**Kick-off: metered power distribution unit for server racks**

Server-room installers feed a rack from one 32 A single-phase socket and need to share it among many machines without overloading it. We will build them a rack-mounted power distribution unit with a meter. Plan on 4,000 a year.

**What it must do**
- Supply twelve C13 and four C19 outlets to IEC 60320 from 230 V, 32 A, through an IEC 60309 2P+E plug on at least 3 m of cord.
- Protect every outlet at no more than 16 A. One overloaded machine must not black out the whole rack.
- Show the load on the front and report it by Ethernet, also after a trip. A serial port is for set-up.

**Where it fits**
- An EIA-310 rack: 450 mm between posts, at most two units (88.9 mm) high, and at most 140 mm deep over all fittings, cord aside.
- Our range's rack brackets use four M4 threads in each end, 36 and 86 mm behind the front and 15.5 and 67 mm above the underside. Our cord tray uses M3 threads in the front, in two columns 430.4 mm apart, at heights of 9.5, 31, 57 and 78.5 mm.
- One person mounts it, so aim for 3.4 kg with cord and plug.

**Loads and safety**
- Plugs pull out with 10 to 50 N (C13) or 15 to 60 N (C19). Any outlet takes a 100 N push.
- The cord takes 100 N either way and moves 2 mm at most.
- Indoor air of 0 to 40 °C. A 12 mm finger reaches nothing live.
- Bare live metal stays 3 mm from earthed metal. The earth path measures 0.1 ohm at most.

**Cost**
Factory cost is to stay under €120. A hand-made lead with both ends terminated costs us about €0.60.

**Shop and suppliers**
We assemble, wire and test in house. Regular suppliers do machining, moulding, die casting, extrusion, sheet metal, stamping, plating, painting, printed film, circuit boards and harnesses, and we buy from the usual electrical catalogues.

# The design

**What the brief comes down to**

Sixteen outlets, 32 A in and 16 A at most behind any one protector: that means at least two protected groups. The hard loads are a 100 N push on a plug, a 60 N pull and a 100 N tug on the cord. Of the 3.4 kg, about 1 kg is cord and leads, so everything else may weigh about 2.4 kg.

**1. Two rows of outlets, each row a bank**

A single row runs out of width. Twelve C13 shells of 25.2 mm and four C19 shells of 29.8 mm take 422 mm of the 450 mm, which leaves under 2 mm for each strip of steel between them. So I stack two rows. Two C19 flanges of 41.8 mm, one above the other with 0.2 mm between, take 83.8 mm of an 88 mm front.

Each row has six C13 and two C19 behind its own 16 A breaker. A single 32 A breaker would leave the outlets under-protected and black out everything. The breakers are hydraulic-magnetic, because a thermal type shifts its trip current with the warmth of a closed case.

**2. Bars instead of 48 leads**

Sixteen bought outlets need 48 leads: 48 × €0.60 = €29, a quarter of the cost aim. Instead, three straight copper bars run behind each row, for line, earth and neutral. Eight contacts are welded to each, and each needs one push-on lead. Six leads replace 48.

A bar is 0.8 × 9 mm, so 16 A gives 16 / 7.2 = 2.2 A/mm². Its 6.3 mm tab carries 3.2 A/mm², and 4.3 beside the small hole under the terminal. The price is service: a worn contact means taking out a whole bar.

**3. Contacts that grip without being hard to unplug**

Each contact has two phosphor bronze leaves on a folded channel. They stand 0.9 mm apart in a C13 and 1.0 mm in a C19, and a 2 mm blade spreads them. I estimate 12 N and 18 N a leaf. With six leaves and friction of 0.2 to 0.45, a C13 plug draws out with 6 × 12 × 0.2 = 14 N up to 32 N, and a C19 with 22 to 49 N.

C13 blades lie flat, so one wide tail lies against the bar. C19 blades stand upright, so two forked tails straddle it.

**4. Outlets that snap in and lock the bars**

The outlet's flange takes the push on the front panel, and two snap arms behind take the pull. A separate back hooks into each outlet. Its combs hold the bars at their levels, and its plate takes the thrust when a plug goes in. When a plug comes out, the bar bears on the outlet's rear face.

The insulation is tightest in the C19. There are 3.4 mm between a tail and the next pole's bar. The earth tail also stands only 2.5 mm from the live tails, so two fins part them.

**5. A case of two folded pieces**

The chassis is the front, floor and ends in one blank of 1.2 mm galvanised steel. The cover is the top and back in 1.0 mm aluminium. At 4,000 a year both are turret-punched and folded, with no dies to pay for. This asks for one bend radius, relieved corners and, in the steel, threads drawn in the flat.

The chassis weighs about 0.101 m² × 1.2 mm × 7.85 = 0.95 kg and the cover 0.092 m² × 1.0 mm × 2.7 = 0.25 kg. A steel cover would weigh 0.72 kg and bring the unit to 3.8 kg. As the cover carries neither outlets nor cord, the softer sheet will do there. Short M3 threads wear sooner in it, so three steel nuts are pressed into its lip. A chassis in aluminium of equal stiffness would save another 0.5 kg, but it costs more. Its front would also be 1.7 mm thick, and the top fold would run into the C19 openings.

The cord is cut from 3.66 to 3.3 m, which saves 0.1 kg. Its end in the case takes 0.2 m, so 3.1 m stay outside. All pieces with the plug come to 2.3 kg, the cord to 3.3 × 1 / 3.66 = 0.9 kg, and leads, powder and the boards' small parts to about 0.1 kg. That makes 3.3 kg, to be weighed; the cover's extra price must fit the €120.

The case is 444 mm wide, which leaves 3 mm a side between the posts. Its depth of 112 mm is set by the wiring: breaker, terminals and sleeves end 66 mm behind the front, and the leads need the rest to turn.

**6. A cord that cannot pull on its terminals**

The gland alone would hold the cord only by a squeezed rubber ring. Behind it, a ribbed clamp bites the sheath on a 2 mm steel bracket bolted to the floor. The earth core has the most slack, so it would part last.

**7. A meter that outlives a trip**

The meter's supply taps the distribution block ahead of the breakers. Each bank's line lead passes through a current transformer. A shunt would put the measuring circuit at mains potential and add heat. The 12 mm bore passes a finished 9 × 4.4 mm terminal, so leads arrive ready-made. The display, button and jacks share one board behind the front, away from the mains board on the floor.

**Making**

| Pieces | Process | What it asks |
|---|---|---|
| Chassis, cover | punch, fold, powder coat | threads and earth points masked |
| Cord bracket | punch, fold | one bend |
| Outlets | injection mould, two slides, PBT-GF30 V0 | 0.5° draft, cored bosses |
| Outlet backs | injection mould, straight pull, PBT-GF30 V0 | barbs outside the plate |
| Contacts | two progressive dies, tinned with the bars | bend radius twice the strip |
| Bars | stamp, weld contacts on, tin | flat, welds open to the beam |
| Button | injection mould, PC-ABS V0 | straight pull |
| Overlay, window, liner, label | steel-rule die | no thin webs |
| Boards | etched and assembled, FR4 | mains spacing kept in the layout |

Bought: breakers, plug and cord, gland, clamp, distribution block, transformers, jacks, display, switch, terminals and fasteners.

**Assembly**

1. Press studs and standoffs into the folded chassis, and a stud and three nuts into the cover, before painting. Screw the floor to the ends and stick in the liner.
2. Fit gland, bracket, cord and clamp while a screwdriver still has room.
3. Snap in the sixteen outlets, push in the six bars with their contacts, and snap on the backs.
4. Fit the distribution block and earth rings.
5. Fit the window, display board, breakers and meter board.
6. Plug in the leads, two of them through the transformers, and clip the breakers' feeds.
7. Stick on the overlay, bolt the earth lead to the cover, screw the cover on and seal it. Test earth, insulation and every outlet.

**Check against the brief**

| Target | Verdict |
|---|---|
| 12 C13, 4 C19, 32 A plug, 3 m cord | met; 3.1 m of the 3.3 m cord stay outside the case |
| 16 A protection, no total blackout | met; two banks of 16 A |
| Load shown and reported after a trip; serial port | display, both jacks and a tap ahead of the breakers are there; to be tested with the finished electronics |
| 450 mm posts, 88.9 mm height | met; 444 × 88 mm, under 0.5 mm more with powder and label |
| 140 mm depth | met; 124 mm over the gland |
| Bracket and tray threads | met, at the given places |
| 3.4 kg | about 3.3 kg by estimate; to be weighed |
| Plug forces | 14 to 32 N and 22 to 49 N by estimate; to be tested |
| 100 N push, 60 N pull on outlets | to be tested; the steel between C13 rows is only 3.4 mm wide |
| Cord, 100 N and 2 mm | to be tested; the floor's flex decides |
| 0 to 40 °C | to be tested; about 13 W leaves through the case without vents. With top and bottom covered, 13 / (0.098 m² × 6 W/m²K) = 22 K rise, so 62 °C in air of 40 °C. Ordinary rubber cord is rated for 60 °C at the conductor, so a grade for more heat must be specified before release |
| Finger of 12 mm | met; the slots are under 3 mm wide |
| 3 mm to earthed metal | 3.4 mm at the C19 bars, and 3.6 mm through air over the fins between the C19's earth and live tails; to be tested on the boards and wiring |
| Earth 0.1 ohm | to be tested; the cord takes 0.0175 × 3.3 / 4 = 0.014 ohm |
| €120 | not costed; the bars, punched case and ready-made leads serve it |

Other trade-offs: powder thicker than allowed for reduces the snap arms' catch, so its thickness must be controlled. There is no main switch, and the unit cannot be swapped under load.

design.py (build123d, millimetres) builds the pieces and their assembly, and ends with product, the parts list, where each made piece names the folder of its shop programs. Its other words: bodies: what moves as one, the first standing still; joins: how the copies of a body hold; joints: a tree, each at 0 in the pose drawn; holds_by: the pair that keeps a setting, or hand, or load; stops: copies that meet at the end of a range; cables: drawn only; order: each copy with the way it comes from, and how far; show: about six seconds of the product at work; yearly: how many are made in a year; spec: the ratings, loads, sizes and flows of such a product. Part 1 of 2:

FILE: design.py
"""2U metered rack PDU, 230 V 32 A: two banks of six C13 and two C19 outlets, each behind a 16 A breaker."""
from math import radians, sqrt, tan

from build123d import *


# Case: x from the left end, y from the front, z from the underside. It passes the posts of an EIA-310 rack, 2U.
WIDTH, DEPTH, HEIGHT = 444, 112, 88
T, COVER_T, BEND_R = 1.2, 1, 1  # sheet of chassis and cover, and inner bend radius
FLANGE, RELIEF, SEAM = 14, 2.8, 1.2  # return flanges, corner reliefs, cover's edge from the outside
MID = HEIGHT / 2
TOP, BACK = HEIGHT - COVER_T, DEPTH - COVER_T  # where the cover lies on the chassis
MITRE = RELIEF - BEND_R - T
LAP = T + 0.1  # the ends' bottom flanges lap the floor
FOOT = LAP + RELIEF
LIP_X, LIP_RELIEF = FLANGE + 2, (1.2, 3.8)  # the cover's lip passes between the flanges
COLLAR = {3: 1.1, 4: 1.3}  # height of a tapped collar, by thread
CLINCH_NUT = (4.2, 6.3, 1.5)  # M3, pressed into the cover's lip: shank, head and the head's height
SCREW_HOLE, SCREW_HEAD, EDGE = 3.6, 5, 8  # countersunk M3, and its distance from the outside
STANDOFF_D, STUD_D, FLOOR_STUD_D = 4.2, 4, 3
SEAL_Y, SEAL_SIZE, SEAL_T = 49, (13, 16), 0.1
TOP_SCREWS = [(EDGE, SEAL_Y), (WIDTH / 2, EDGE), (WIDTH - EDGE, SEAL_Y)]
REAR_SCREWS = [(x, MID + dz) for x in (EDGE, WIDTH - EDGE) for dz in (-30, 30)]
FLOOR_SCREWS = [(WIDTH / 2 + dx, DEPTH - EDGE) for dx in (-195, 0, 195)]
END_SCREWS = [(x, 70) for x in (EDGE, WIDTH - EDGE)]  # through the floor into the ends
TRAY_HOLES = [(x, MID + dz) for x in (6.8, WIDTH - 6.8) for dz in (-34.5, -13, 13, 34.5)]  # M3, for the cord tray; set in from the bends
BRACKET_HOLES = [(y, z) for y in (36, 86) for z in (15.5, 67)]  # M4, for the rack brackets
EARTH_HOLE = (30, 78.5)  # M4

# Outlets to IEC 60320, in their own frame: y up, z out of the panel. Outlines are (wide, high, bevel on the earth side, radius).
C13 = dict(flange=(27, 36.8, 0, 1), proud=5, recess=(23, 31, 6.5, 3), boss=(15.8, 23, 4.5, 1.5),
           pins=[(-2, -7), (2, 0), (-2, 7)], blade=(4, 2), turn=0,  # line, earth, neutral
           arm=12, hook_y=6.3, pocket=(9.2, 5), cores=[(-5.2, 0, 2.4, 6), (5.2, -5.2, 2.4, 2.8), (5.2, 5.2, 2.4, 2.8)],
           flange_cores=(3.6, [(10.2, -15.1), (10.2, 15.1)]))
C19 = dict(flange=(35.2, 41.8, 0, 3), proud=6, recess=(27.6, 34.4, 0, 5), boss=(20, 28, 0, 3),
           pins=[(-4, -6.5), (4, 0), (-4, 6.5)], blade=(6, 2), turn=-90,
           arm=20, hook_y=3.5, pocket=(10.8, 5.7), cores=[(4.2, -9.5, 7.5, 5), (4.2, 9.5, 7.5, 5)],
           flange_cores=(2.8, [(x, y) for x in (-14.6, 14.6) for y in (-18, 18)]))
C13_X, C13_RISE = [65 + 33.3 * i for i in range(6)], 18.5
C19_X, C19_RISE = [269.5, 305], 21
ROWS = (1, -1)  # bank 1 above the middle, bank 2 below
DRAFT, SHELL, SNAP_PLAY, FLANGE_CORE = 0.5, 1.1, 0.2, 3
RECESS_FLOOR, GROOVE_TOP, REAR, RIM = -13, -15, -22, 0.5  # behind the recess, a groove for the back's hooks
NOSE, CORE_TOP, PIN_PLAY = 4, 2, 0.5  # plastic in front of the contacts' pockets and the coring, and room round a blade
ARM_ROOT, ARM_SLOT, BARB, BARB_L, BARB_RAMP = -12.5, 1, 0.9, 5, 0.3  # snap arms, which catch behind the panel's edge
PANEL = T + 0.25  # the front with its thickest powder on both faces
POLES = (-7, 0, 7)  # the levels of an outlet's contacts and bars

# Contacts: two leaves on a folded channel, which runs on as one wide tail (C13) or two forked ones (C19)
C13_CONTACT = dict(strip=0.7, wide=4.8, tail=6.9, angle=8.5)  # the leaves stand 0.9 apart and press a blade of 2 with 12 N each
C19_CONTACT = dict(strip=0.8, wide=6.4, tail=6.4, angle=10)  # 1.0 apart, 18 N each
FOLD_R, LEAF_GAP = 2, 5  # inner radius, and the channel's width inside, in thicknesses of the strip
CHANNEL_Z, WEB_CLEAR, TAIL_END = (-19, -12.5), 0.1, -29
LEAF_ROOT, LEAF_L, FLARE_L, FLARE_ANGLE = -11.5, 9, 1.5, 25  # the tips lie 5.9 behind a C13's face

# Bus bar: it lies on the C13 tails and in the forks of the C19 tails, shut in between the outlets and their backs
BAR_T, BAR_W, BAR_X, BAR_PLAY = 0.8, 9, (56, 316), 0.1
BAR_Y, BAR_RISE = BAR_PLAY - REAR, C13_RISE + (LEAF_GAP / 2 + 1) * C13_CONTACT["strip"] + BAR_T / 2
FORK = (BAR_T + BAR_PLAY, -TAIL_END - BAR_Y)
BARRIER, BARRIER_H = (1.4, 4.8), REAR - TAIL_END + 1  # fins between the bars, which part a C19's earth tail from its live ones
TAB_X, TAB_W, TAB_L, TAB_HOLE = sum(C13_X[:2]) / 2, 6.3, 10, 1.7  # push-on tab to DIN 46244
TAB_HOLE_Y = BAR_W + TAB_L - 4.5
PUSH_ON_L, PUSH_ON_GRIP = 20, 7.5

# Outlet's back: a plate with two combs for the bars and four hooks
BACK_T, BACK_H, COMB_T, COMB_H = 2, 26, 1.4, 6
BACK_Z = -BAR_Y - BAR_W - BAR_PLAY - BACK_T
HOOK_W, HOOK_T, HOOK_BARB, HOOK_NOSE, HOOK_PLAY, HOOK_LEAN = 2.7, 1.3, 0.7, 2.8, 0.1, 0.15
CATCH_Z, CATCH_H = -19, 3.5  # the hooks' windows in the outlet
HOOK_L = CATCH_Z - BACK_Z

# Breakers
BREAKER_X, BREAKER_Z = 392, (73.2, 53.8)
BREAKER_SIZE, BREAKER_SCREWS, BEZEL = (51, 19, 42), 42.2, (32, 18.8, 1.5)
BREAKER_OPENING = (32.8, 39)
BREAKER_TAB, PIVOT_Z, ROCKER_SWING = 17, -3, 20

# Controls, by (x, z) on the front
WINDOW_AT, WINDOW = (352.5, 24.5), (21, 16.5)
PANE, PANE_T = (26, 21.5), 0.5  # it laps the inside of the front, and the display backs it
BUTTON_AT, BUTTON_D, BUTTON_PROUD, BUTTON_HOLE = (373, 24.5), 11.5, 1.2, 12.3
BUTTON_FLANGE, BUTTON_PLAY, BUTTON_WALL, CRUSH = 14.5, 0.5, 1.2, 0.1
BUTTON_LIP = -T - BUTTON_PLAY - BUTTON_WALL
LAMPS_AT, LAMP_HOLE = [(344.5, 37.3), (360.5, 37.3)], 3.6
RESET_AT, RESET_HOLE = (333.5, 10), 1.6
RJ45_AT, RJ45_SIZE = (391.5, 31.5), (14.5, 17)
RJ11_AT, RJ11_SIZE = (391.5, 11.8), (14.5, 13.5)
JACK_PROUD, JACK_PLAY, LINK_LEDS = 1, 0.8, [(5, -5.8), (5, 5.8)]
RJ45_PEGS, RJ11_PEGS = [(1.2, -5.7), (1.2, 5.7)], [(4.5, -5.1), (4.5, 5.1)]
OVERLAY_X, OVERLAY_Z, FILM = (328, 434), (2.5, 43.7), 0.25

# Tactile switch
TACT_SWITCH_W = 6  # body, both ways
TACT_SWITCH_H = 13  # height of the button's top over the board
TACT_SWITCH_HB = 3.5  # height of the body over the board
TACT_SWITCH_BUTTON = 3.5  # button diameter
TACT_SWITCH_RIM = 13  # height of the button's round part; below H if a square head for a cap stands on it
TACT_SWITCH_SQ = 0.0  # side of the square head, 0 if none
TACT_SWITCH_PX = 6.5  # terminals apart along x, middle of hole or pad
TACT_SWITCH_PY = 4.5  # terminals apart along y
TACT_SWITCH_LEG = 0.7  # terminal width
TACT_SWITCH_PIN = 3.5  # terminal length below the board's top, 0 for surface mount
TACT_SWITCH_SPAN = 7  # width over the terminals
TACT_SWITCH_TRAVEL = 0.25

# Distribution block: neutral and line, each with a spring clamp for every wire
BLOCK_AT, BLOCK_SIZE, BLOCK_EAR, BLOCK_BAR, BLOCK_BAR_Z = (118, 69), (28, 34, 22), (12, 54, 4), (6, 30, 4), 7
BLOCK_POLES, BLOCK_WAYS, BLOCK_HOLES = (-7, 7), (12, 4, -4, -12), (-22, 22)  # the first way takes the feed
BLOCK_POSTS = [(BLOCK_AT[0], BLOCK_AT[1] + y) for y in BLOCK_HOLES]

# Boards and wiring
PCB_T, PCB_HOLE, LEG_HOLE = 1.6, 3.2, 1.1
DISPLAY_Y, DISPLAY_BOARD = 16, ((327, 3.5), (429, 43.3))
DISPLAY_H = DISPLAY_Y - T - PANE_T - 0.2
DISPLAY_POSTS = [(333, 38.3), (373, 9), (416, 9), (408, 38.3)]
METER_Z, METER_BOARD = 10, ((140, 38), (305, 98))
METER_POSTS = [(x, y) for x in (145, 300) for y in (43, 93)]
SENSORS_AT, SENSOR_EYE, SENSOR_D, SENSOR_BORE = [(266, 84), (266, 57)], 15, 26, 12  # a push-on terminal passes the bore
RIBBON_FRONT, RIBBON_FLOOR, MAINS_AT, MAINS_PITCH = (350, 9.5), (284, 47), (148, 68), 7.5
LINER_T, LINER_HOLE, LINER = 0.4, 5, ((135, 20), (310, 97))
EARTH_STUDS, COVER_STUD = [(26, 75, 0), (26, 90, 0), (54, 46, 90), (68, 46, 90)], (100, 66)  # x, y and turn of the rings: cord, cover's lead, and the banks
WASHER_T, RING_T, RING_L, RING_D = 0.8, 1, 21.8, 5.6
CLIP_AT, CLIP_ARM, CLIP_BORE, CLIP_T = (318, 83), 9, 7.2, 1.2  # holds the breakers' feeds on a standoff

# Cord and plug
CORD_D, GLAND_AT, GLAND_THREAD, GLAND_H = 14, (29, MID), 25, 12
SHEATH_END, SQUEEZE, GLAND_IN = 54, 0.6, 10
PLUG_AT, PLUG_HEADING, PLUG_ROLL = (-65, -88.5, 35), 12, 35
SHROUD_L, PLUG_GRIP_AT, PLUG_CAP_AT, PLUG_L = 45, 54, 142, 168
PIN_CIRCLE, PIN_END, PINS = 25, 68, [(0, 8), (120, 6), (-120, 6)]  # IEC 60309, 32 A: angle and diameter of earth, line and neutral

# Cord clamp on its bracket
CLAMP_Y, CLAMP_SIZE, CLAMP_SCREWS, CLAMP_RIB = 40, (34, 14, 10), (-12, 12), 0.6
BRACKET_T, BRACKET_R, BRACKET_W, BRACKET_FOOT, BRACKET_TOP, BRACKET_HOLE = 2, 2, 48, 22, 63, 3.6
BRACKET_X = GLAND_AT[0] - CLAMP_SIZE[2] - BRACKET_T
BRACKET_POSTS = [(GLAND_AT[0], CLAMP_Y + y) for y in (-17, 17)]

UP, DOWN, CORNER = (Align.CENTER, Align.CENTER, Align.MIN), (Align.CENTER, Align.CENTER, Align.MAX), (Align.MIN,) * 3


# Places on the case, with z out of it
def front(x, z, out=0):
    return Location((x, -out, z), (90, 0, 0))


def rear(x, z, y):
    return Location((x, y, z), (-90, 0, 0))


def under(x, y, z=0):
    return Location((x, y, z), (180, 0, 0))


def grown(size, by):
    return [s + by for s in size]


def bent(points, thickness=T, radius=BEND_R + T):
    """Section of bent sheet: the points are the corners of one face, the metal lies to their left."""
    with BuildSketch() as section:
        with BuildLine():
            FilletPolyline(*points, radius=radius)
            offset(amount=thickness, side=Side.LEFT)
        make_face()
    return section.sketch


def plate(corners, radius):
    (x0, y0), (x1, y1) = corners
    with BuildSketch() as sheet:
        with Locations(((x0 + x1) / 2, (y0 + y1) / 2)):
            RectangleRounded(abs(x1 - x0), abs(y1 - y0), radius)
    return sheet.sketch


def outline(size, grow=0):
    """An outlet's outline, grown all round."""
    w, h, bevel, radius = size
    with BuildSketch() as shape:
        Rectangle(w + 2 * grow, h + 2 * grow)
        if bevel:
            chamfer(shape.vertices().group_by(Axis.X)[-1], bevel + grow * (2 - sqrt(2)))
        fillet(shape.vertices(), radius + grow)
    return shape.sketch


def collar(thread, sheet):
    """Drawn from the sheet and tapped; it stands on the sheet's face."""
    return tube(thread + sheet, thread, 0, COLLAR[thread])


def thread_hole(thread, sheet):
    return tube(thread, 0, -sheet, 0)


def make_chassis():
    with BuildPart() as chassis:
        with BuildSketch(Plane.YZ.offset(RELIEF)):  # top flange, front and floor
            add(bent([(FLANGE, TOP), (0, TOP), (0, 0), (BACK, 0)]))
        extrude(amount=WIDTH - 2 * RELIEF)
        with Locations((SEAM, RELIEF, 0)):
            Box(WIDTH - 2 * SEAM, BACK - RELIEF, T, align=CORNER)
        with BuildSketch(Plane.XY.offset(FOOT)):  # ends and rear flanges
            add(bent([(FLANGE, BACK), (0, BACK), (0, 0), (WIDTH, 0), (WIDTH, BACK), (WIDTH - FLANGE, BACK)]))
        extrude(amount=TOP - RELIEF - FOOT)
        with BuildSketch(Plane.XZ.offset(-RELIEF)):  # the ends' top and bottom flanges
            add(bent([(FLANGE, TOP), (0, TOP), (0, LAP), (FLANGE, LAP)]))
            add(bent([(WIDTH - FLANGE, LAP), (WIDTH, LAP), (WIDTH, TOP), (WIDTH - FLANGE, TOP)]))
        extrude(amount=2 * RELIEF - BACK)
        with Locations(Location((0, 0, TOP), 45), Location((WIDTH, 0, TOP), -45)):  # mitres
            Box(4 * FLANGE, MITRE * sqrt(2), 2 * T, mode=Mode.SUBTRACT)
        with BuildSketch(Plane.XZ):
            for kind, columns, rise in ((C13, C13_X, C13_RISE), (C19, C19_X, C19_RISE)):
                with Locations(*[(x, MID + row * rise) for x in columns for row in ROWS]):
                    add(outline(kind["recess"], SHELL + SNAP_PLAY))
            for at, size in FRONT_WINDOWS:
                with Locations(at):
                    Rectangle(*size)
            for at, d in FRONT_HOLES:
                with Locations(at):
                    Circle(d / 2)
        extrude(amount=-T, mode=Mode.SUBTRACT)
        with BuildSketch():
            for at, d in FLOOR_HOLES:
                with Locations(at):
                    Circle(d / 2)
        extrude(amount=T, mode=Mode.SUBTRACT)
        with Locations(*[front(*at) for at in BREAKER_HOLES], *[under(*at) for at in FLOOR_SCREWS + END_SCREWS]):
            CounterSinkHole(SCREW_HOLE / 2, SCREW_HEAD / 2, T, 90)
        for thread, places in CHASSIS_THREADS.items():
            add([at * collar(thread, T) for at in places])
            add([at * thread_hole(thread, T) for at in places], mode=Mode.SUBTRACT)
    return chassis.part


def make_cover():
    with BuildPart() as cover:
        with BuildSketch(Plane.YZ.offset(SEAM)):
            add(bent([(DEPTH - FLANGE, T), (DEPTH, T), (DEPTH, HEIGHT), (SEAM, HEIGHT)], COVER_T, BEND_R + COVER_T))
        extrude(amount=WIDTH - 2 * SEAM)
        with Locations((0, DEPTH - FLANGE, 0), (WIDTH - LIP_X, DEPTH - FLANGE, 0)):
            Box(LIP_X, FLANGE, LIP_RELIEF[1], align=CORNER, mode=Mode.SUBTRACT)
        ear = LIP_X - LIP_RELIEF[0] - SEAM
        with Locations((SEAM, BACK, 0), (WIDTH - SEAM - ear, BACK, 0)):  # beside the lip, the back runs down behind the floor
            Box(ear, COVER_T, LIP_RELIEF[1], align=CORNER)
        with Locations(*[Pos(x, y, HEIGHT) for x, y in TOP_SCREWS], *[rear(x, z, DEPTH) for x, z in REAR_SCREWS]):
            CounterSinkHole(SCREW_HOLE / 2, SCREW_HEAD / 2, COVER_T, 90)
        with Locations(*COVER_NUTS):
            Hole(CLINCH_NUT[0] / 2, COVER_T)
        with Locations(rear(*COVER_STUD, DEPTH)):
            Hole(STUD_D / 2, COVER_T)
    return cover.part


def make_cord_bracket():
    with BuildPart() as bracket:
        with BuildSketch(Plane.XZ.offset(-CLAMP_Y)):
            add(bent([(BRACKET_X, BRACKET_TOP), (BRACKET_X, T), (BRACKET_X + BRACKET_FOOT, T)], BRACKET_T, BRACKET_R + BRACKET_T))
        extrude(amount=BRACKET_W / 2, both=True)
        with Locations(*[(*at, T + BRACKET_T) for at in BRACKET_POSTS]):
            Hole(BRACKET_HOLE / 2, BRACKET_T)
        threads = [Location((BRACKET_X, CLAMP_Y, MID + z), (0, -90, 0)) for z in CLAMP_SCREWS]
        add([at * collar(4, BRACKET_T) for at in threads])
        add([at * thread_hole(4, BRACKET_T) for at in threads], mode=Mode.SUBTRACT)
    return bracket.part


def recess(kind):
    """The ring that a plug's shroud enters."""
    with BuildPart() as ring:
        with BuildSketch(Plane.XY.offset(RECESS_FLOOR)):
            add(outline(kind["recess"]))
        extrude(amount=kind["proud"] - RECESS_FLOOR, taper=-DRAFT)
        with BuildSketch(Plane.XY.offset(RECESS_FLOOR)):
            add(outline(kind["boss"]))
        extrude(amount=kind["proud"] - RECESS_FLOOR, taper=DRAFT, mode=Mode.SUBTRACT)
        fillet(ring.edges().group_by(Axis.Z)[0], 0.5)
    return ring.part


def pockets(kind):
    """The contacts' pockets and the coring between them, open to the rear."""
    top = kind["proud"] - NOSE
    with BuildPart() as hollows:
        with BuildSketch(Plane.XY.offset(top)):
            with Locations(*[Location((x, y), kind["turn"]) for (x, _), y in zip(kind["pins"], POLES)]):
                RectangleRounded(*kind["pocket"], 0.3)
        extrude(amount=top - REAR, dir=(0, 0, -1), taper=-DRAFT)
        with BuildSketch(Plane.XY.offset(CORE_TOP)):
            for x, y, w, h in kind["cores"]:
                with Locations((x, y)):
                    RectangleRounded(w, h, 0.5)
        extrude(amount=CORE_TOP - REAR, dir=(0, 0, -1), taper=-DRAFT)
    return hollows.part


def catches(kind):
    """The windows that the back's hooks snap into."""
    with BuildPart() as windows:
        with Locations((0, 0, CATCH_Z)), GridLocations(kind["recess"][0] + SHELL, 2 * kind["hook_y"], 2, 2):
            Box(3 * SHELL, HOOK_W, CATCH_H, align=UP)
    return windows.part


def outlet(kind):
    shell_x, tip = kind["recess"][0] / 2 + SHELL, -PANEL - BARB_RAMP
    with BuildPart() as body:
        with BuildSketch():
            add(outline(kind["flange"]))
        extrude(amount=kind["proud"], taper=2 * DRAFT)
        with Locations(*kind["flange_cores"][1]):
            Cylinder(kind["flange_cores"][0] / 2, FLANGE_CORE, align=UP, mode=Mode.SUBTRACT)
        with BuildSketch():
            add(outline(kind["recess"], SHELL))
        extrude(amount=-REAR, dir=(0, 0, -1), taper=DRAFT)
        with BuildSketch(Plane.XZ):  # barbs
            Polygon((shell_x, -PANEL), (shell_x - SHELL / 2, -PANEL), (shell_x - SHELL / 2, tip - 2 * BARB_L), (shell_x + BARB, tip - 0.5), (shell_x + BARB, tip), align=None)
            mirror(about=Plane.YZ)
        extrude(amount=kind["arm"] / 2, both=True)
        with BuildSketch(Plane.YZ.offset(shell_x - 2 * SHELL)):  # slots that free the arms
            Rectangle(kind["arm"] + 2 * ARM_SLOT, -ARM_ROOT, align=(Align.CENTER, Align.MAX))
            with Locations((0, -PANEL)):
                Rectangle(kind["arm"], -ARM_ROOT, align=(Align.CENTER, Align.MAX), mode=Mode.SUBTRACT)
        slots = extrude(amount=3 * SHELL, mode=Mode.SUBTRACT)
        mirror(slots, about=Plane.YZ, mode=Mode.SUBTRACT)
        add(recess(kind), mode=Mode.SUBTRACT)
        with BuildSketch(Plane.XY.offset(GROOVE_TOP)):
            add(outline(kind["recess"], -RIM))
        extrude(amount=GROOVE_TOP - REAR, dir=(0, 0, -1), taper=-DRAFT, mode=Mode.SUBTRACT)
        with BuildSketch(Plane.XY.offset(GROOVE_TOP)):  # the boss runs on round the contacts
            add(outline(kind["boss"], RIM / 2))
        extrude(amount=GROOVE_TOP - REAR, dir=(0, 0, -1), taper=DRAFT)
        add([pockets(kind), catches(kind)], mode=Mode.SUBTRACT)
        with BuildSketch(Plane.XY.offset(kind["proud"] - NOSE)):  # pin slots
            with Locations(*[Location(at, kind["turn"]) for at in kind["pins"]]):
                Rectangle(*grown(kind["blade"], PIN_PLAY))
        extrude(amount=NOSE, taper=-3 * DRAFT, mode=Mode.SUBTRACT)
    return body.part


def hook_x(kind):
    return kind["recess"][0] / 2 - RIM - HOOK_PLAY


def outlet_back(kind, rise):
    """Holds the bars to the outlet and takes the thrust on its contacts; turned round in the lower row"""
    x, nose = hook_x(kind), HOOK_L + HOOK_NOSE
    with BuildPart() as back:
        with BuildSketch(Plane.XZ):  # hooks
            Polygon((x - HOOK_LEAN, BACK_T), (x, HOOK_L), (x + HOOK_BARB, HOOK_L), (x + HOOK_BARB, HOOK_L + 0.6), (x - 0.3, nose), (x - HOOK_T + HOOK_LEAN, nose),
                    (x - HOOK_T - 2 * HOOK_LEAN, BACK_T), align=None)
            mirror(about=Plane.YZ)
        extrude(amount=BACK_H / 2, both=True)
        with BuildSketch(Plane.XY.offset(BACK_T)), GridLocations(0, 2 * kind["hook_y"], 1, 2):
            Rectangle(3 * x, HOOK_W)
        extrude(amount=nose, taper=DRAFT, mode=Mode.INTERSECT)
        with BuildSketch():
            RectangleRounded(2 * (x - HOOK_LEAN), BACK_H, 2)
        extrude(amount=BACK_T)
        with BuildSketch(Plane.XY.offset(BACK_T)):  # combs
            with GridLocations(kind["boss"][0], 0, 2, 1):
                Rectangle(COMB_T, BACK_H - 1)
            with Locations(*[(0, BAR_RISE - rise + y) for y in POLES]):
                Rectangle(2 * x, BAR_T + 2 * BAR_PLAY, mode=Mode.SUBTRACT)
        extrude(amount=COMB_H, taper=4 * DRAFT)
    return back.part


def make_c13_outlet():
    return outlet(C13)


def make_c19_outlet():
    with BuildPart() as body:
        add(outlet(C19))
        with BuildSketch(Plane.XY.offset(REAR)), GridLocations(0, POLES[-1], 1, 2):  # barriers
            RectangleRounded(*BARRIER, 0.3)
        extrude(amount=BARRIER_H, dir=(0, 0, -1), taper=DRAFT)
    return body.part

def make_c13_back():
    return outlet_back(C13, C13_RISE)


def make_c19_back():
    return outlet_back(C19, C19_RISE)

def contact(strip, wide, tail, angle, fork=None):
    radius = FOLD_R * strip
    web, root = wide / 2 + WEB_CLEAR + radius + strip, Vector((LEAF_GAP / 2 + 1) * strip, LEAF_ROOT)
    crest = root + Vector(0, LEAF_L).rotate(Axis.Z, angle)
    tip = crest + Vector(0, FLARE_L).rotate(Axis.Z, -FLARE_ANGLE)
    with BuildPart() as clip:
        with BuildSketch(Plane.YZ):
            add(bent([(root.X, CHANNEL_Z[0]), root, crest, tip], strip, [radius + strip, radius]))
            mirror(about=Plane.YZ)
        extrude(amount=wide / 2, both=True)
        with BuildSketch(Plane.XY.offset(CHANNEL_Z[0])):
            add(bent([(0, -root.X), (web, -root.X), (web, root.X), (0, root.X)], strip, radius + strip))
        extrude(amount=CHANNEL_Z[1] - CHANNEL_Z[0])
        with Locations(((wide - tail) / 2, root.X - strip / 2, TAIL_END)):
            Box(tail, strip, CHANNEL_Z[1] - TAIL_END, align=UP)
            if fork:
                Box(fork[0], strip, fork[1], align=UP, mode=Mode.SUBTRACT)
        if fork:
            mirror(about=Plane.XZ)
    return clip.part


def make_c13_contact():
    return contact(**C13_CONTACT)


def make_c19_contact():
    return contact(**C19_CONTACT, fork=FORK)


def make_bus_bar():
    with BuildPart() as bar:
        with BuildSketch() as blank:
            Polygon((BAR_X[0], 0), (BAR_X[1], 0), (BAR_X[1], BAR_W), (BAR_X[0], BAR_W), align=None)
            with Locations((TAB_X, BAR_W)):
                Rectangle(TAB_W, TAB_L, align=(Align.CENTER, Align.MIN))
            chamfer(blank.vertices().group_by(Axis.Y)[-1], 1)
            fillet(blank.vertices().filter_by_position(Axis.Y, 0, BAR_W), 0.5)
            with Locations((TAB_X, TAB_HOLE_Y)):
                Circle(TAB_HOLE / 2, mode=Mode.SUBTRACT)
        extrude(amount=BAR_T / 2, both=True)
    return bar.part


def make_button():
    r, face, seat, bore = BUTTON_D / 2, BUTTON_PROUD - 1.6, TACT_SWITCH_H - DISPLAY_Y, TACT_SWITCH_BUTTON / 2 + CRUSH
    shoulder, mouth = BUTTON_LIP + BUTTON_WALL, seat - 4
    with BuildPart() as button:
        with BuildSketch(Plane.XZ) as section:
            Polygon((0, BUTTON_PROUD), (0, face), (1, face), (1.1, seat), (bore, seat), (bore, mouth), (bore + 1, mouth), (bore + 1.1, face),
                    (r - 1.3, face), (r - BUTTON_WALL, BUTTON_LIP), (BUTTON_FLANGE / 2, BUTTON_LIP), (BUTTON_FLANGE / 2, shoulder), (r, shoulder), (r - 0.05, BUTTON_PROUD), align=None)
            fillet(section.vertices().filter_by_position(Axis.Y, face, BUTTON_PROUD).filter_by(lambda v: bore + 1 < v.X < r - 0.01), 0.5)
        revolve(axis=Axis.Z)
        with Locations((0, 0, seat)), PolarLocations(TACT_SWITCH_BUTTON / 2 - CRUSH + 0.4, 3):  # crush ribs on the switch's stem
            Cylinder(0.4, 3.5, align=DOWN)
    return button.part


def make_overlay():
    with BuildPart() as overlay:
        with BuildSketch():
            add(plate(zip(OVERLAY_X, OVERLAY_Z), 1.5))
            for at, size in ((WINDOW_AT, WINDOW), (RJ45_AT, grown(RJ45_SIZE, JACK_PLAY)), (RJ11_AT, grown(RJ11_SIZE, JACK_PLAY))):
                with Locations(at):
                    RectangleRounded(*size, 0.5, mode=Mode.SUBTRACT)
            with Locations((RJ11_AT[0], OVERLAY_Z[0])):  # open below the serial jack
                Rectangle(RJ11_SIZE[0] + JACK_PLAY, RJ11_SIZE[1], mode=Mode.SUBTRACT)
            with Locations(BUTTON_AT):
                Circle(BUTTON_HOLE / 2, mode=Mode.SUBTRACT)
            with Locations(*LAMPS_AT, RESET_AT):  # the pinhole is as wide as the lamps
                Circle(LAMP_HOLE / 2, mode=Mode.SUBTRACT)
        extrude(amount=FILM)
    return overlay.part


def make_window():
    with BuildPart() as window:
        with BuildSketch():
            RectangleRounded(*PANE, 0.5)
        extrude(amount=PANE_T)
    return window.part


def make_seal_label():
    with BuildPart() as label:
        with BuildSketch():
            RectangleRounded(*SEAL_SIZE, 2)
        extrude(amount=SEAL_T)
    return label.part


def make_liner():
    with BuildPart() as liner:
        with BuildSketch():
            add(plate(LINER, 3))
            with Locations(*METER_POSTS):
                Circle(LINER_HOLE / 2, mode=Mode.SUBTRACT)
        extrude(amount=LINER_T)
    return liner.part


def board(corners, posts, switches=()):
    with BuildPart() as pcb:
        with BuildSketch():
            add(plate(corners, 1))
            with Locations(*posts):
                Circle(PCB_HOLE / 2, mode=Mode.SUBTRACT)
            for at in switches:
                with Locations(at), GridLocations(TACT_SWITCH_PX, TACT_SWITCH_PY, 2, 2):
                    Circle(LEG_HOLE / 2, mode=Mode.SUBTRACT)
        extrude(amount=PCB_T)
    return pcb.part


def make_display_board():
    pegs = [(x + dx, z + dz) for (x, z), offsets in ((RJ45_AT, RJ45_PEGS), (RJ11_AT, RJ11_PEGS)) for dx, dz in offsets]
    return board(*[[(x, -z) for x, z in points] for points in (DISPLAY_BOARD, DISPLAY_POSTS + pegs, [BUTTON_AT])])


def make_meter_board():
    return board(METER_BOARD, METER_POSTS)


# Bought pieces
def turned(*profile):
    with BuildPart() as part:
        with BuildSketch(Plane.XZ):
            Polygon(*profile, align=None)
        revolve(axis=Axis.Z)
    return part.part


def tube(outer, bore, z0, z1):
    return turned((bore / 2, z0), (outer / 2, z0), (outer / 2, z1), (bore / 2, z1))


def hexagon(flats, bore, z0, z1):
    with BuildPart() as nut:
        with Locations((0, 0, z0)):
            Cylinder(0.577 * flats, z1 - z0, align=UP)
        chamfer(nut.edges().filter_by(GeomType.CIRCLE), 0.07 * flats)
        with BuildSketch(Plane.XY.offset(z0)):
            RegularPolygon(flats / 2, 6, major_radius=False, rotation=30)
            Circle(bore / 2, mode=Mode.SUBTRACT)
        extrude(amount=z1 - z0, mode=Mode.INTERSECT)
    return nut.part


def stud(d, length):
    return turned((0, 0), (d / 2, 0), (d / 2, length - 0.5), (d / 2 - 0.5, length), (0, length))


def make_lock_nut():
    with BuildPart() as nut:
        add(hexagon(5.5, 3, 0, 2.4))
        add(turned((1.5, 2), (2.6, 2), (2.6, 3.6), (2.2, 4), (1.5, 4)))
    return nut.part


def make_clinch_nut():
    """Its head lies on the sheet at z = 0, its shank in the sheet."""
    shank, head, height = CLINCH_NUT
    return turned((1.5, 0.1 - COVER_T), (shank / 2, 0.1 - COVER_T), (shank / 2, 0), (head / 2, 0), (head / 2, height), (1.5, height))


def screw(d, length, head):
    top = head[-1][1]
    with BuildPart() as part:
        add(turned((0, -length), (0.4 * d, -length), (d / 2, 0.1 * d - length), *head, (0, top)))
        with Locations(Pos(0, 0, top), Location((0, 0, top), 90)):  # cross recess
            Box(d - 0.2, 0.6, 1, align=DOWN, mode=Mode.SUBTRACT)
    return part.part


def make_flat_screw():
    return screw(3, 6, [(1.5, (3 - SCREW_HEAD) / 2), (SCREW_HEAD / 2, 0)])


def make_pan_screw():
    return screw(3, 6, [(1.5, 0), (2.8, 0), (2.8, 1.1), (1.6, 2.4)])


def make_clamp_screw():
    return screw(4, 25, [(2, 0), (4, 0), (4, 1.4), (2.3, 3.1)])


def make_breaker():
    with BuildPart() as case:
        with Locations((0, 0, -T)):
            Box(*BREAKER_SIZE, align=DOWN)
            Box(*BEZEL[:2], BEZEL[2] + T, align=UP)
        with BuildSketch(Plane.XZ):  # the rocker's pocket, half of it under the guard
            Polygon((-15, PIVOT_Z - 4), (15, PIVOT_Z - 4), (15, 2), (-2.8, 2), (-2.8, 0.5), (-15, 0.5), align=None)
        extrude(amount=8.2, both=True, mode=Mode.SUBTRACT)
        with Locations((-10, 0, 1)):  # slot for switching off
            Box(1.6, 6, 2, mode=Mode.SUBTRACT)
        with Locations(Location((0, 0, PIVOT_Z), (90, 0, 0))):
            Cylinder(1.55, 18, mode=Mode.SUBTRACT)
        with Locations((-BREAKER_SCREWS / 2, 0, -T), (BREAKER_SCREWS / 2, 0, -T)):
            Hole(1.5, 6)
    return case.part


def make_breaker_tab():
    with BuildPart() as tab:
        Box(TAB_W, BAR_T, TAB_L, align=DOWN)
    return tab.part


def make_rocker():
    heel = -4 * tan(radians(ROCKER_SWING / 2))
    with BuildPart() as rocker:
        with BuildSketch(Plane.XZ):  # flush when on; the right half tips out when it trips
            Polygon((0, -4), (14, -4), (14, BEZEL[2] - PIVOT_Z), (-1, BEZEL[2] - PIVOT_Z), (-1, 3), (-14, 3), (-14, -4 + (14 + heel) * tan(radians(ROCKER_SWING))), (heel, -4), align=None)
        extrude(amount=7.9, both=True)
        Cylinder(1.5, 17.6, rotation=(90, 0, 0))
    return rocker.part


def make_push_on():
    """Insulated 6.3 receptacle; the tab enters at z = 0, the wire leaves along -z."""
    with BuildPart() as terminal:
        Box(9, 4.4, 11, align=DOWN)
        with Locations((0, 0, -11)):
            Cylinder(2.6, PUSH_ON_L - 11, align=DOWN)
        Box(TAB_W, BAR_T, PUSH_ON_GRIP, align=DOWN, mode=Mode.SUBTRACT)
    return terminal.part


def jack(size, mouth, pegs, lamps=()):
    """Upright modular jack with its latch to the right: the plug's body, the latch's shoulder and its lever."""
    face = DISPLAY_Y + JACK_PROUD
    with BuildPart() as body:
        Box(*size, face, align=UP)
        with Locations(*pegs):
            Cylinder(PCB_HOLE / 2 - 0.05, PCB_T + 1, align=DOWN)
        for deep, wide, start in ((6.8, mouth, 0), (8.4, 6.3, 0), (10.2, 4.06, 0), (10.2, 6.3, 2.4)):
            with Locations((-5.2, 0, face - 11)):
                Box(deep, wide, 11 - start, align=(Align.MIN, Align.CENTER, Align.MIN), mode=Mode.SUBTRACT)
        for at in lamps:
            add(Pos(at) * make_link_led(), mode=Mode.SUBTRACT)
    return body.part


def make_link_led():
    with BuildPart() as led:
        with Locations((0, 0, DISPLAY_Y + JACK_PROUD)):
            Box(2.2, 3, 3, align=DOWN)
    return led.part


def make_display():
    """Two digits of 10 mm on a socket."""
    with BuildPart() as display:
        Box(18, 15, 7, align=UP)
        with Locations((0, 0, 7)):
            Box(20.2, 16, DISPLAY_H - 7, align=UP)
        add(make_segments(), mode=Mode.SUBTRACT)
    return display.part


def make_segments():
    with BuildPart() as digits:
        with Locations((0, 0, DISPLAY_H - 1)):
            Box(17, 12, 1, align=DOWN)
        with BuildSketch(Plane.XY.offset(DISPLAY_H - 1)):
            with GridLocations(10, 0, 2, 1):
                with GridLocations(0, 5, 1, 3):
                    SlotOverall(4, 1)
                with GridLocations(5.2, 5, 2, 2):
                    SlotOverall(4, 1, rotation=90)
        extrude(amount=1)
    return digits.part


def make_lamp():
    with BuildPart() as lamp:
        Cylinder(2.2, DISPLAY_Y - 4.5, align=UP)
        Cylinder(1.5, DISPLAY_Y + FILM, align=UP)
        fillet(lamp.edges().sort_by(Axis.Z)[-1], 1.2)
    return lamp.part


def make_tact_switch_body():
    side, pin = TACT_SWITCH_W / 2, TACT_SWITCH_PX / 2
    leg = [(side - 0.3, 1), (side - 0.3, 1.3), (side + 0.7, 1.3), (side + 0.7, 0.3), (TACT_SWITCH_SPAN / 2, 0.3), (TACT_SWITCH_SPAN / 2, 0), (side + 0.4, 0), (side + 0.4, 1)]
    if TACT_SWITCH_PIN:  # kinked, so that it holds in the board until it is soldered
        leg = [(side - 0.3, 1), (side - 0.3, 1.3), (pin + 0.15, 1.3), (pin + 0.15, 0), (TACT_SWITCH_SPAN / 2, -1), (pin + 0.15, -2), (pin + 0.1, -TACT_SWITCH_PIN),
               (pin - 0.1, -TACT_SWITCH_PIN), (pin - 0.15, -2), (TACT_SWITCH_SPAN / 2 - 0.3, -1), (pin - 0.15, 0), (pin - 0.15, 1)]
    with BuildPart() as body:
        with Locations((0, 0, (TACT_SWITCH_HB - 0.4) / 2)):
            Box(TACT_SWITCH_W, TACT_SWITCH_W, TACT_SWITCH_HB - 0.4)
        with Locations((0, 0, TACT_SWITCH_HB - 0.2)):
            Box(TACT_SWITCH_W - 0.3, TACT_SWITCH_W - 0.3, 0.4)  # the steel cover
        with Locations(*[(s * 0.38 * TACT_SWITCH_W, t * 0.38 * TACT_SWITCH_W, TACT_SWITCH_HB + 0.1) for s in (-1, 1) for t in (-1, 1)]):
            Cylinder(0.07 * TACT_SWITCH_W, 0.2)  # the pegs that rivet it on
        with Locations((0, 0, TACT_SWITCH_HB)):
            Cylinder(TACT_SWITCH_BUTTON / 2 + 0.1, 2.6, mode=Mode.SUBTRACT)
        for y in (-TACT_SWITCH_PY / 2, TACT_SWITCH_PY / 2):
            with BuildSketch(Plane.XZ.offset(y)):
                with BuildLine():
                    Polyline(*leg, close=True)
                make_face()
                mirror(about=Plane.YZ)
            extrude(amount=TACT_SWITCH_LEG / 2, both=True)
    return body.part


def make_tact_switch_button():
    with BuildPart() as button:
        with Locations((0, 0, TACT_SWITCH_HB - 0.8)):
            Cylinder(TACT_SWITCH_BUTTON / 2, TACT_SWITCH_RIM - TACT_SWITCH_HB + 0.8, align=(Align.CENTER, Align.CENTER, Align.MIN))
        chamfer(button.faces().sort_by(Axis.Z)[-1].edges(), 0.15)
        if TACT_SWITCH_SQ:
            with Locations((0, 0, (TACT_SWITCH_RIM + TACT_SWITCH_H) / 2)):
                Box(TACT_SWITCH_SQ, TACT_SWITCH_SQ, TACT_SWITCH_H - TACT_SWITCH_RIM)  # a cap presses onto it
    return button.part


def make_sensor():
    with BuildPart() as sensor:
        with BuildSketch(Plane.YZ):
            Rectangle(SENSOR_D, SENSOR_EYE, align=(Align.CENTER, Align.MIN))
            with Locations((0, SENSOR_EYE)):
                Circle(SENSOR_D / 2)
                Circle(SENSOR_BORE / 2, mode=Mode.SUBTRACT)
        extrude(amount=5.5, both=True)
    return sensor.part


def make_block():
    """The wires go in from above; beside each way is the button that frees it. The clamps' springs are left out"""
    with BuildPart() as housing:
        Box(*BLOCK_SIZE, align=UP)
        Box(*BLOCK_EAR, align=UP)
        fillet(housing.edges().filter_by(Axis.Z), 1)
        with Locations(*[(0, y, BLOCK_EAR[2]) for y in BLOCK_HOLES]):
            Hole(1.7)
        with Locations(*[(x, 0, BLOCK_BAR_Z) for x in BLOCK_POLES]):
            Box(*BLOCK_BAR, align=UP, mode=Mode.SUBTRACT)
        for way, d in zip(BLOCK_WAYS, (5.2, 4.2, 4.2, 4.2)):
            with Locations(*[(x, way, BLOCK_SIZE[2]) for x in BLOCK_POLES]):
                Hole(d / 2, BLOCK_SIZE[2] - BLOCK_BAR_Z - BLOCK_BAR[2])
                with Locations((4.5, 0)):
                    Box(2, 3, 1, align=DOWN, mode=Mode.SUBTRACT)
    return housing.part


def make_block_bar():
    with BuildPart() as bar:
        Box(*BLOCK_BAR, align=UP)
    return bar.part


def make_wire_clip():
    r = CLIP_BORE / 2 + CLIP_T
    with BuildPart() as clip:
        with BuildSketch(Plane.YZ):
            with Locations((0, CLIP_T)):
                Rectangle(2 * (r - 0.5), 2 * CLIP_T)
            Rectangle(CLIP_ARM, 2 * CLIP_T, align=(Align.MIN, Align.MIN))
            with Locations((CLIP_ARM, r)):
                Circle(r)
                Circle(CLIP_BORE / 2, mode=Mode.SUBTRACT)
        extrude(amount=4.5, both=True)
        Hole(1.7)
    return clip.part


def make_ring():
    with BuildPart() as ring:
        with BuildSketch():
            Circle(4.75)
            Rectangle(9, 4.8, align=(Align.MIN, Align.CENTER))
            Circle(2.15, mode=Mode.SUBTRACT)
        extrude(amount=RING_T)
        with BuildSketch(Plane.YZ.offset(7.5)):
            with Locations((0, RING_D / 2)):
                Circle(RING_D / 2)
        extrude(amount=RING_L - 7.5)
    return ring.part


def make_gland():
    r = GLAND_THREAD / 2
    return turned((7.5, -GLAND_IN), (r, -GLAND_IN), (r, 0), (17, 0), (17, 2), (16, 3), (11, 3), (11, 9), (9, 9), (9, 3), (7.5, 3))


def make_gland_cap():
    with BuildPart() as cap:
        add(hexagon(27, 16, 3, GLAND_H))
        add(tube(22, 16, 3, 10), mode=Mode.SUBTRACT)
    return cap.part


def make_cord_clamp():
    """One half; the two close on each other, and their ribs bite the sheath."""
    with BuildPart() as half:
        Box(*CLAMP_SIZE, align=UP)
        fillet(half.edges().filter_by(Axis.Z), 3)
        with BuildSketch():
            Rectangle((CORD_D - SQUEEZE) / 2, CLAMP_SIZE[1], align=(Align.MIN, Align.CENTER))
            with Locations(((CORD_D - SQUEEZE) / 2, 0)), GridLocations(0, 4, 1, 3):
                Circle(CLAMP_RIB, mode=Mode.SUBTRACT)
        revolve(axis=Axis.Y, mode=Mode.SUBTRACT)
        with Locations(*[(x, 0) for x in CLAMP_SCREWS]):
            Hole(2.25)
    return half.part


def pin_place(turn):
    return Rot(Z=turn) * Pos(0, PIN_CIRCLE / 2)


def make_plug_shroud():
    with BuildPart() as shroud:
        with BuildSketch(Plane.XZ) as section:
            Polygon((25.5, 0), (28.5, 0), (28.5, SHROUD_L), (35, SHROUD_L + 2), (35, PLUG_GRIP_AT), (0, PLUG_GRIP_AT), (0, SHROUD_L), (25.5, SHROUD_L), align=None)
            fillet(section.vertices().group_by(Axis.Y)[0] + section.vertices().group_by(Axis.X)[-1], 1)
        revolve(axis=Axis.Z)
        with Locations((0, 28.5, 3)):  # key, beside the earth pin
            Cylinder(2.9, 14, align=UP)
        for turn, d in PINS:
            with Locations(pin_place(turn)):
                Hole(d / 2)
    return shroud.part


def make_plug_grip():
    with BuildPart() as grip:
        with BuildSketch(Plane.XZ):
            with BuildLine():
                side = Spline((32, PLUG_GRIP_AT), (31, 80), (26, 100), (23.5, 112), tangents=((0, 1), (-0.1, 1)))
                Polyline(side @ 1, (22, PLUG_CAP_AT), (CORD_D / 2, PLUG_CAP_AT), (CORD_D / 2, 112), (28, 75), (28, PLUG_GRIP_AT), side @ 0)
            make_face()
            with Locations(*[side @ (0.55 + 0.07 * i) - (0.4, 0) for i in range(7)], *[(23.2 - 0.2 * i, 114 + 4 * i) for i in range(7)]):  # grip ribs
                Circle(1.2)
        revolve(axis=Axis.Z)
    return grip.part


def make_plug_cap():
    with BuildPart() as cap:
        add(turned((CORD_D / 2, PLUG_CAP_AT), (21, PLUG_CAP_AT), (19, PLUG_L - 4), (15, PLUG_L), (CORD_D / 2, PLUG_L)))
        with Locations((0, 0, PLUG_CAP_AT + 3)), PolarLocations(21.5, 12):
            Cylinder(2.5, PLUG_L - PLUG_CAP_AT, align=UP, mode=Mode.SUBTRACT)
    return cap.part


def plug_pin(d, tip):
    with BuildPart() as pin:
        with Locations((0, 0, tip)):
            Cylinder(d / 2, PIN_END - tip, align=UP)
        fillet(pin.edges().sort_by(Axis.Z)[0], d / 3)
    return pin.part


# Openings in the chassis
BREAKER_HOLES = [(BREAKER_X + s * BREAKER_SCREWS / 2, z) for z in BREAKER_Z for s in (-1, 1)]
FRONT_WINDOWS = [((BREAKER_X, sum(BREAKER_Z) / 2), BREAKER_OPENING), (WINDOW_AT, grown(WINDOW, JACK_PLAY)),
                 (RJ45_AT, grown(RJ45_SIZE, JACK_PLAY)), (RJ11_AT, grown(RJ11_SIZE, JACK_PLAY))]
FRONT_HOLES = [(GLAND_AT, GLAND_THREAD + 0.5), (BUTTON_AT, BUTTON_HOLE), (RESET_AT, RESET_HOLE),
               *[(at, LAMP_HOLE) for at in LAMPS_AT], *[(at, STANDOFF_D) for at in DISPLAY_POSTS]]
FLOOR_HOLES = [*[(at, STANDOFF_D) for at in METER_POSTS + [CLIP_AT]], *[(at, FLOOR_STUD_D) for at in BLOCK_POSTS + BRACKET_POSTS], *[((x, y), STUD_D) for x, y, _ in EARTH_STUDS]]

# Tapped collars, with z into the case
CHASSIS_THREADS = {3: [under(x, y, TOP - T) for x, y in TOP_SCREWS] + [front(x, z, T - BACK) for x, z in REAR_SCREWS] + [rear(x, z, T) for x, z in TRAY_HOLES]
                   + [Pos(x, y, LAP + T) for x, y in END_SCREWS],
                   4: [rear(*EARTH_HOLE, T)] + [Location((x, y, z), (0, turn, 0)) for x, turn in ((T, 90), (WIDTH - T, -90)) for y, z in BRACKET_HOLES]}
COVER_NUTS = [Pos(x, y, T + COVER_T) for x, y in FLOOR_SCREWS]  # steel, as short threads wear in the aluminium

# Places
C13_AT, C19_AT = [[(row, front(x, MID + row * rise)) for row in ROWS for x in columns] for columns, rise in ((C13_X, C13_RISE), (C19_X, C19_RISE))]
BARS = [MID + row * BAR_RISE + y for row in ROWS for y in POLES]  # line, earth and neutral of each bank
BAR_TABS = [Vector(TAB_X, BAR_Y + BAR_W + TAB_L, z) for z in BARS]
BREAKER_TABS = [Vector(BREAKER_X + s * BREAKER_TAB, T + BREAKER_SIZE[2] + TAB_L, z) for z in BREAKER_Z for s in (1, -1)]  # line and load
STUDS = [*[(Location((x, y), turn), T) for x, y, turn in EARTH_STUDS], (front(*COVER_STUD, -DEPTH), COVER_T)]
RINGS = [at * Pos(Z=sheet + WASHER_T) for at, sheet in STUDS]
FLOOR_NUTS = [Pos(x, y, T + z) for posts, z in ((BLOCK_POSTS, BLOCK_EAR[2]), (BRACKET_POSTS, BRACKET_T)) for x, y in posts]
CLAMP = Location((GLAND_AT[0], CLAMP_Y, MID), (0, 90, 0))
PLUG = Pos(PLUG_AT) * Rot(Z=-PLUG_HEADING) * Rot(X=90) * Rot(Z=-PLUG_ROLL) * Rot(Y=180)

if __name__ == "__main__":
    c13, c19, c13_back, c19_back = make_c13_outlet(), make_c19_outlet(), make_c13_back(), make_c19_back()
    c13_contact, c19_contact, bar = make_c13_contact(), make_c19_contact(), make_bus_bar()
    flat_screw, pan_screw, push_on, washer = make_flat_screw(), make_pan_screw(), make_push_on(), tube(8, 4.3, 0, WASHER_T)
    on_board = [front(*at, -DISPLAY_Y) for at in (RJ45_AT, RJ11_AT, WINDOW_AT, BUTTON_AT)]
    assembly = Compound(children=[
        Pos() * make_chassis(),  # Chassis-1
        Pos() * make_cover(),  # Cover-1
        *[at * make_clinch_nut() for at in COVER_NUTS],  # Clinch nut
        *[at * flat_screw for at in [Pos(x, y, HEIGHT) for x, y in TOP_SCREWS] + [rear(x, z, DEPTH) for x, z in REAR_SCREWS] + [under(*at) for at in FLOOR_SCREWS]],  # Cover screw
        *[under(*at) * flat_screw for at in END_SCREWS],  # End screw
        Pos(EDGE, SEAL_Y, HEIGHT) * make_seal_label(),  # Seal label-1
        Pos(Z=T) * make_liner(),  # Liner-1
        *[at * c13 for _, at in C13_AT],  # C13 outlet
        *[at * c19 for _, at in C19_AT],  # C19 outlet
        *[at * Location((0, 0, BACK_Z), 180 * (row < 0)) * c13_back for row, at in C13_AT],  # C13 back
        *[at * Location((0, 0, BACK_Z), 180 * (row < 0)) * c19_back for row, at in C19_AT],  # C19 back
        *[at * Location(pin, 180 * (row < 0)) * c13_contact for row, at in C13_AT for pin in C13["pins"]],  # C13 contact
        *[at * Location((x, y + row * (BAR_RISE - C19_RISE)), row * C19["turn"]) * c19_contact for row, at in C19_AT for (x, _), y in zip(C19["pins"], POLES)],  # C19 contact
        *[Pos(0, BAR_Y, z) * bar for z in BARS],  # Bus bar
        *[front(tab.X, tab.Z, PUSH_ON_GRIP - tab.Y) * push_on for tab in BAR_TABS + BREAKER_TABS],  # Push-on terminal
        *[front(BREAKER_X, z) * make_breaker() for z in BREAKER_Z],  # Breaker
        *[front(BREAKER_X, z, PIVOT_Z) * make_rocker() for z in BREAKER_Z],  # Rocker
        *[front(tab.X, tab.Z, TAB_L - tab.Y) * make_breaker_tab() for tab in BREAKER_TABS],  # Breaker terminal
        *[front(*at) * flat_screw for at in BREAKER_HOLES],  # Breaker screw
        front(0, 0) * make_overlay(),  # Overlay-1
        front(*WINDOW_AT, -T - PANE_T) * make_window(),  # Window-1
        front(*BUTTON_AT) * make_button(),  # Button-1
        rear(0, 0, DISPLAY_Y) * make_display_board(),  # Display board-1
        on_board[0] * jack(RJ45_SIZE, 11.9, RJ45_PEGS, LINK_LEDS),  # Network jack-1
        *[on_board[0] * Pos(at) * make_link_led() for at in LINK_LEDS],  # Link LED
        on_board[1] * jack(RJ11_SIZE, 9.9, RJ11_PEGS),  # Serial jack-1
        on_board[2] * make_display(),  # Display-1
        on_board[2] * make_segments(),  # Display LEDs-1
        on_board[3] * make_tact_switch_body(),  # Select switch-1
        on_board[3] * make_tact_switch_button(),  # Switch stem-1
        *[front(*at, -DISPLAY_Y) * make_lamp() for at in LAMPS_AT],  # Bank LED
        *[at * tube(STANDOFF_D, 3, 0, DISPLAY_Y) for at in [rear(x, z, 0) for x, z in DISPLAY_POSTS] + [Pos(CLIP_AT)]],  # Long standoff
        *[Pos(at) * tube(STANDOFF_D, 3, 0, METER_Z) for at in METER_POSTS],  # Standoff
        Pos(Z=METER_Z) * make_meter_board(),  # Meter board-1
        *[Pos(x, y, METER_Z + PCB_T) * make_sensor() for x, y in SENSORS_AT],  # Current transformer
        *[at * pan_screw for at in [rear(x, z, DISPLAY_Y + PCB_T) for x, z in DISPLAY_POSTS] + [Pos(x, y, METER_Z + PCB_T) for x, y in METER_POSTS]],  # Board screw
        Pos(*CLIP_AT, DISPLAY_Y) * make_wire_clip(),  # Wire clip-1
        Pos(*CLIP_AT, DISPLAY_Y + 2 * CLIP_T) * pan_screw,  # Clip screw-1
        Pos(*BLOCK_AT, T) * make_block(),  # Distribution block-1
        *[Pos(*BLOCK_AT, T) * Pos(x, 0, BLOCK_BAR_Z) * make_block_bar() for x in BLOCK_POLES],  # Block terminal
        *[Pos(at) * stud(FLOOR_STUD_D, 12) for at in BLOCK_POSTS + BRACKET_POSTS],  # Floor stud
        *[at * tube(7, 3.2, 0, 0.5) for at in FLOOR_NUTS],  # Washer
        *[at * Pos(Z=0.5) * make_lock_nut() for at in FLOOR_NUTS],  # Lock nut
        *[at * stud(STUD_D, 12) for at, _ in STUDS],  # Earth stud
        *[at * Pos(Z=z) * washer for at in RINGS for z in (-WASHER_T, RING_T)],  # Toothed washer
        *[at * make_ring() for at in RINGS[:2] + RINGS[4:]],  # Earth ring terminal
        *[at * make_ring() for at in RINGS[2:4]],  # Bank ring terminal
        *[at * Pos(Z=RING_T + WASHER_T) * hexagon(7, 4, 0, 3.2) for at in RINGS],  # Earth nut
        front(*GLAND_AT) * make_gland(),  # Cord gland-1
        front(*GLAND_AT) * tube(18, CORD_D - SQUEEZE, 3, 10 + SQUEEZE),  # Gland seal-1
        front(*GLAND_AT) * tube(CORD_D, 0, -SHEATH_END, GLAND_H),  # Cord end-1
        Pos() * make_cord_bracket(),  # Cord bracket-1
        *[CLAMP * Rot(Y=turn) * make_cord_clamp() for turn in (180, 0)],  # Cord clamp
        *[CLAMP * Pos(x, 0, CLAMP_SIZE[2]) * tube(9, 4.3, 0, WASHER_T) for x in CLAMP_SCREWS],  # Clamp washer
        *[CLAMP * Pos(x, 0, CLAMP_SIZE[2] + WASHER_T) * make_clamp_screw() for x in CLAMP_SCREWS],  # Clamp screw
        front(*GLAND_AT) * make_gland_cap(),  # Gland cap-1
        front(*GLAND_AT, -T) * hexagon(32, GLAND_THREAD, -6, 0),  # Gland locknut-1
        PLUG * make_plug_shroud(),  # Plug shroud-1
        PLUG * make_plug_grip(),  # Plug grip-1
        PLUG * make_plug_cap(),  # Plug cap-1
        PLUG * pin_place(0) * plug_pin(PINS[0][1], 1),  # Plug earth pin-1
        *[PLUG * pin_place(turn) * plug_pin(d, 3) for turn, d in PINS[1:]],  # Plug pin
    ])


def made(folder, material, finish):
    return {"folder": folder, "material": material, "finish": finish}


def bought(name, material, finish, grams, *threads):
    """A thread is (male, d, pitch, from, to)."""
    return {"bought": name, "material": material, "finish": finish, "grams": grams, "threads": [dict(zip(("male", "d", "pitch", "from", "to"), t)) for t in threads]}


def copies(name, count, first=1):
    return [f"{name}-{i}" for i in range(first, first + count)]


def put(names, way, travel=40):
    return {"put": names, "from": way, "travel": travel}


def wire(d, colour, *points):
    """Each point is a place, or (place, direction)."""
    return {"d": d, "finish": colour, "through": [["case", *p] if len(list(p)) == 2 else ["case", p] for p in points]}


X, Y, Z, NX, NY, NZ = (1, 0, 0), (0, 1, 0), (0, 0, 1), (-1, 0, 0), (0, -1, 0), (0, 0, -1)
STEEL, CASE_COLOUR, OUTLET_PLASTIC, OUTLET_COLOUR = "galvanised steel DX51D", "#45484b paint", "PBT-GF30 V0", "#3c3e41 plastic"
BREAKER = "hydraulic-magnetic circuit breaker, 1 pole, 16 A 250 V, flat rocker switch with guard"
PLUG_NAME, GLAND = "mains plug IEC 60309, 32 A 230 V, 2P+E, on 3.3 m of cord 3 x 4 mm2", "cable gland M25 x 1.5, low, nylon"
RJ45, DISPLAY = "RJ45 jack, upright, with magnetics and two LEDs", "LED display, two digits of 10 mm, green, on a socket"
SWITCH, BLOCK = "tactile switch 6 x 6 x 13, through-hole, 3.5 N", "push-in distribution terminal block, 2 poles, each 1 x 6 and 3 x 4 mm2, 450 V, 41 A"
FLAT_SCREW = bought("flat undercut head screw M3x6, head 5 x 1, cross recess", "steel", "blackened steel", 0.4, (True, 3, 0.5, (0, 0, -1), (0, 0, -6)))
BODIES, BACKS = copies("C13 outlet", 12) + copies("C19 outlet", 4), copies("C13 back", 12) + copies("C19 back", 4)
FRONT_PARTS = ["Network jack-1", "Serial jack-1", "Display-1", "Select switch-1", *copies("Bank LED", 2)]
CONTACTS = [[f"{name} contact-{3 * i + pole}" for name, places in (("C13", C13_AT), ("C19", C19_AT)) for i, (row, _) in enumerate(places) if row == bank]
            for bank in ROWS for pole in (1, 2, 3)]  # those of each bar
FLOOR_PARTS = copies("Standoff", 4) + ["Long standoff-5"] + copies("Floor stud", 4) + copies("Earth stud", 4)
PLUG_PARTS = ["Plug shroud-1", "Plug grip-1", "Plug cap-1", "Plug earth pin-1", *copies("Plug pin", 2)]
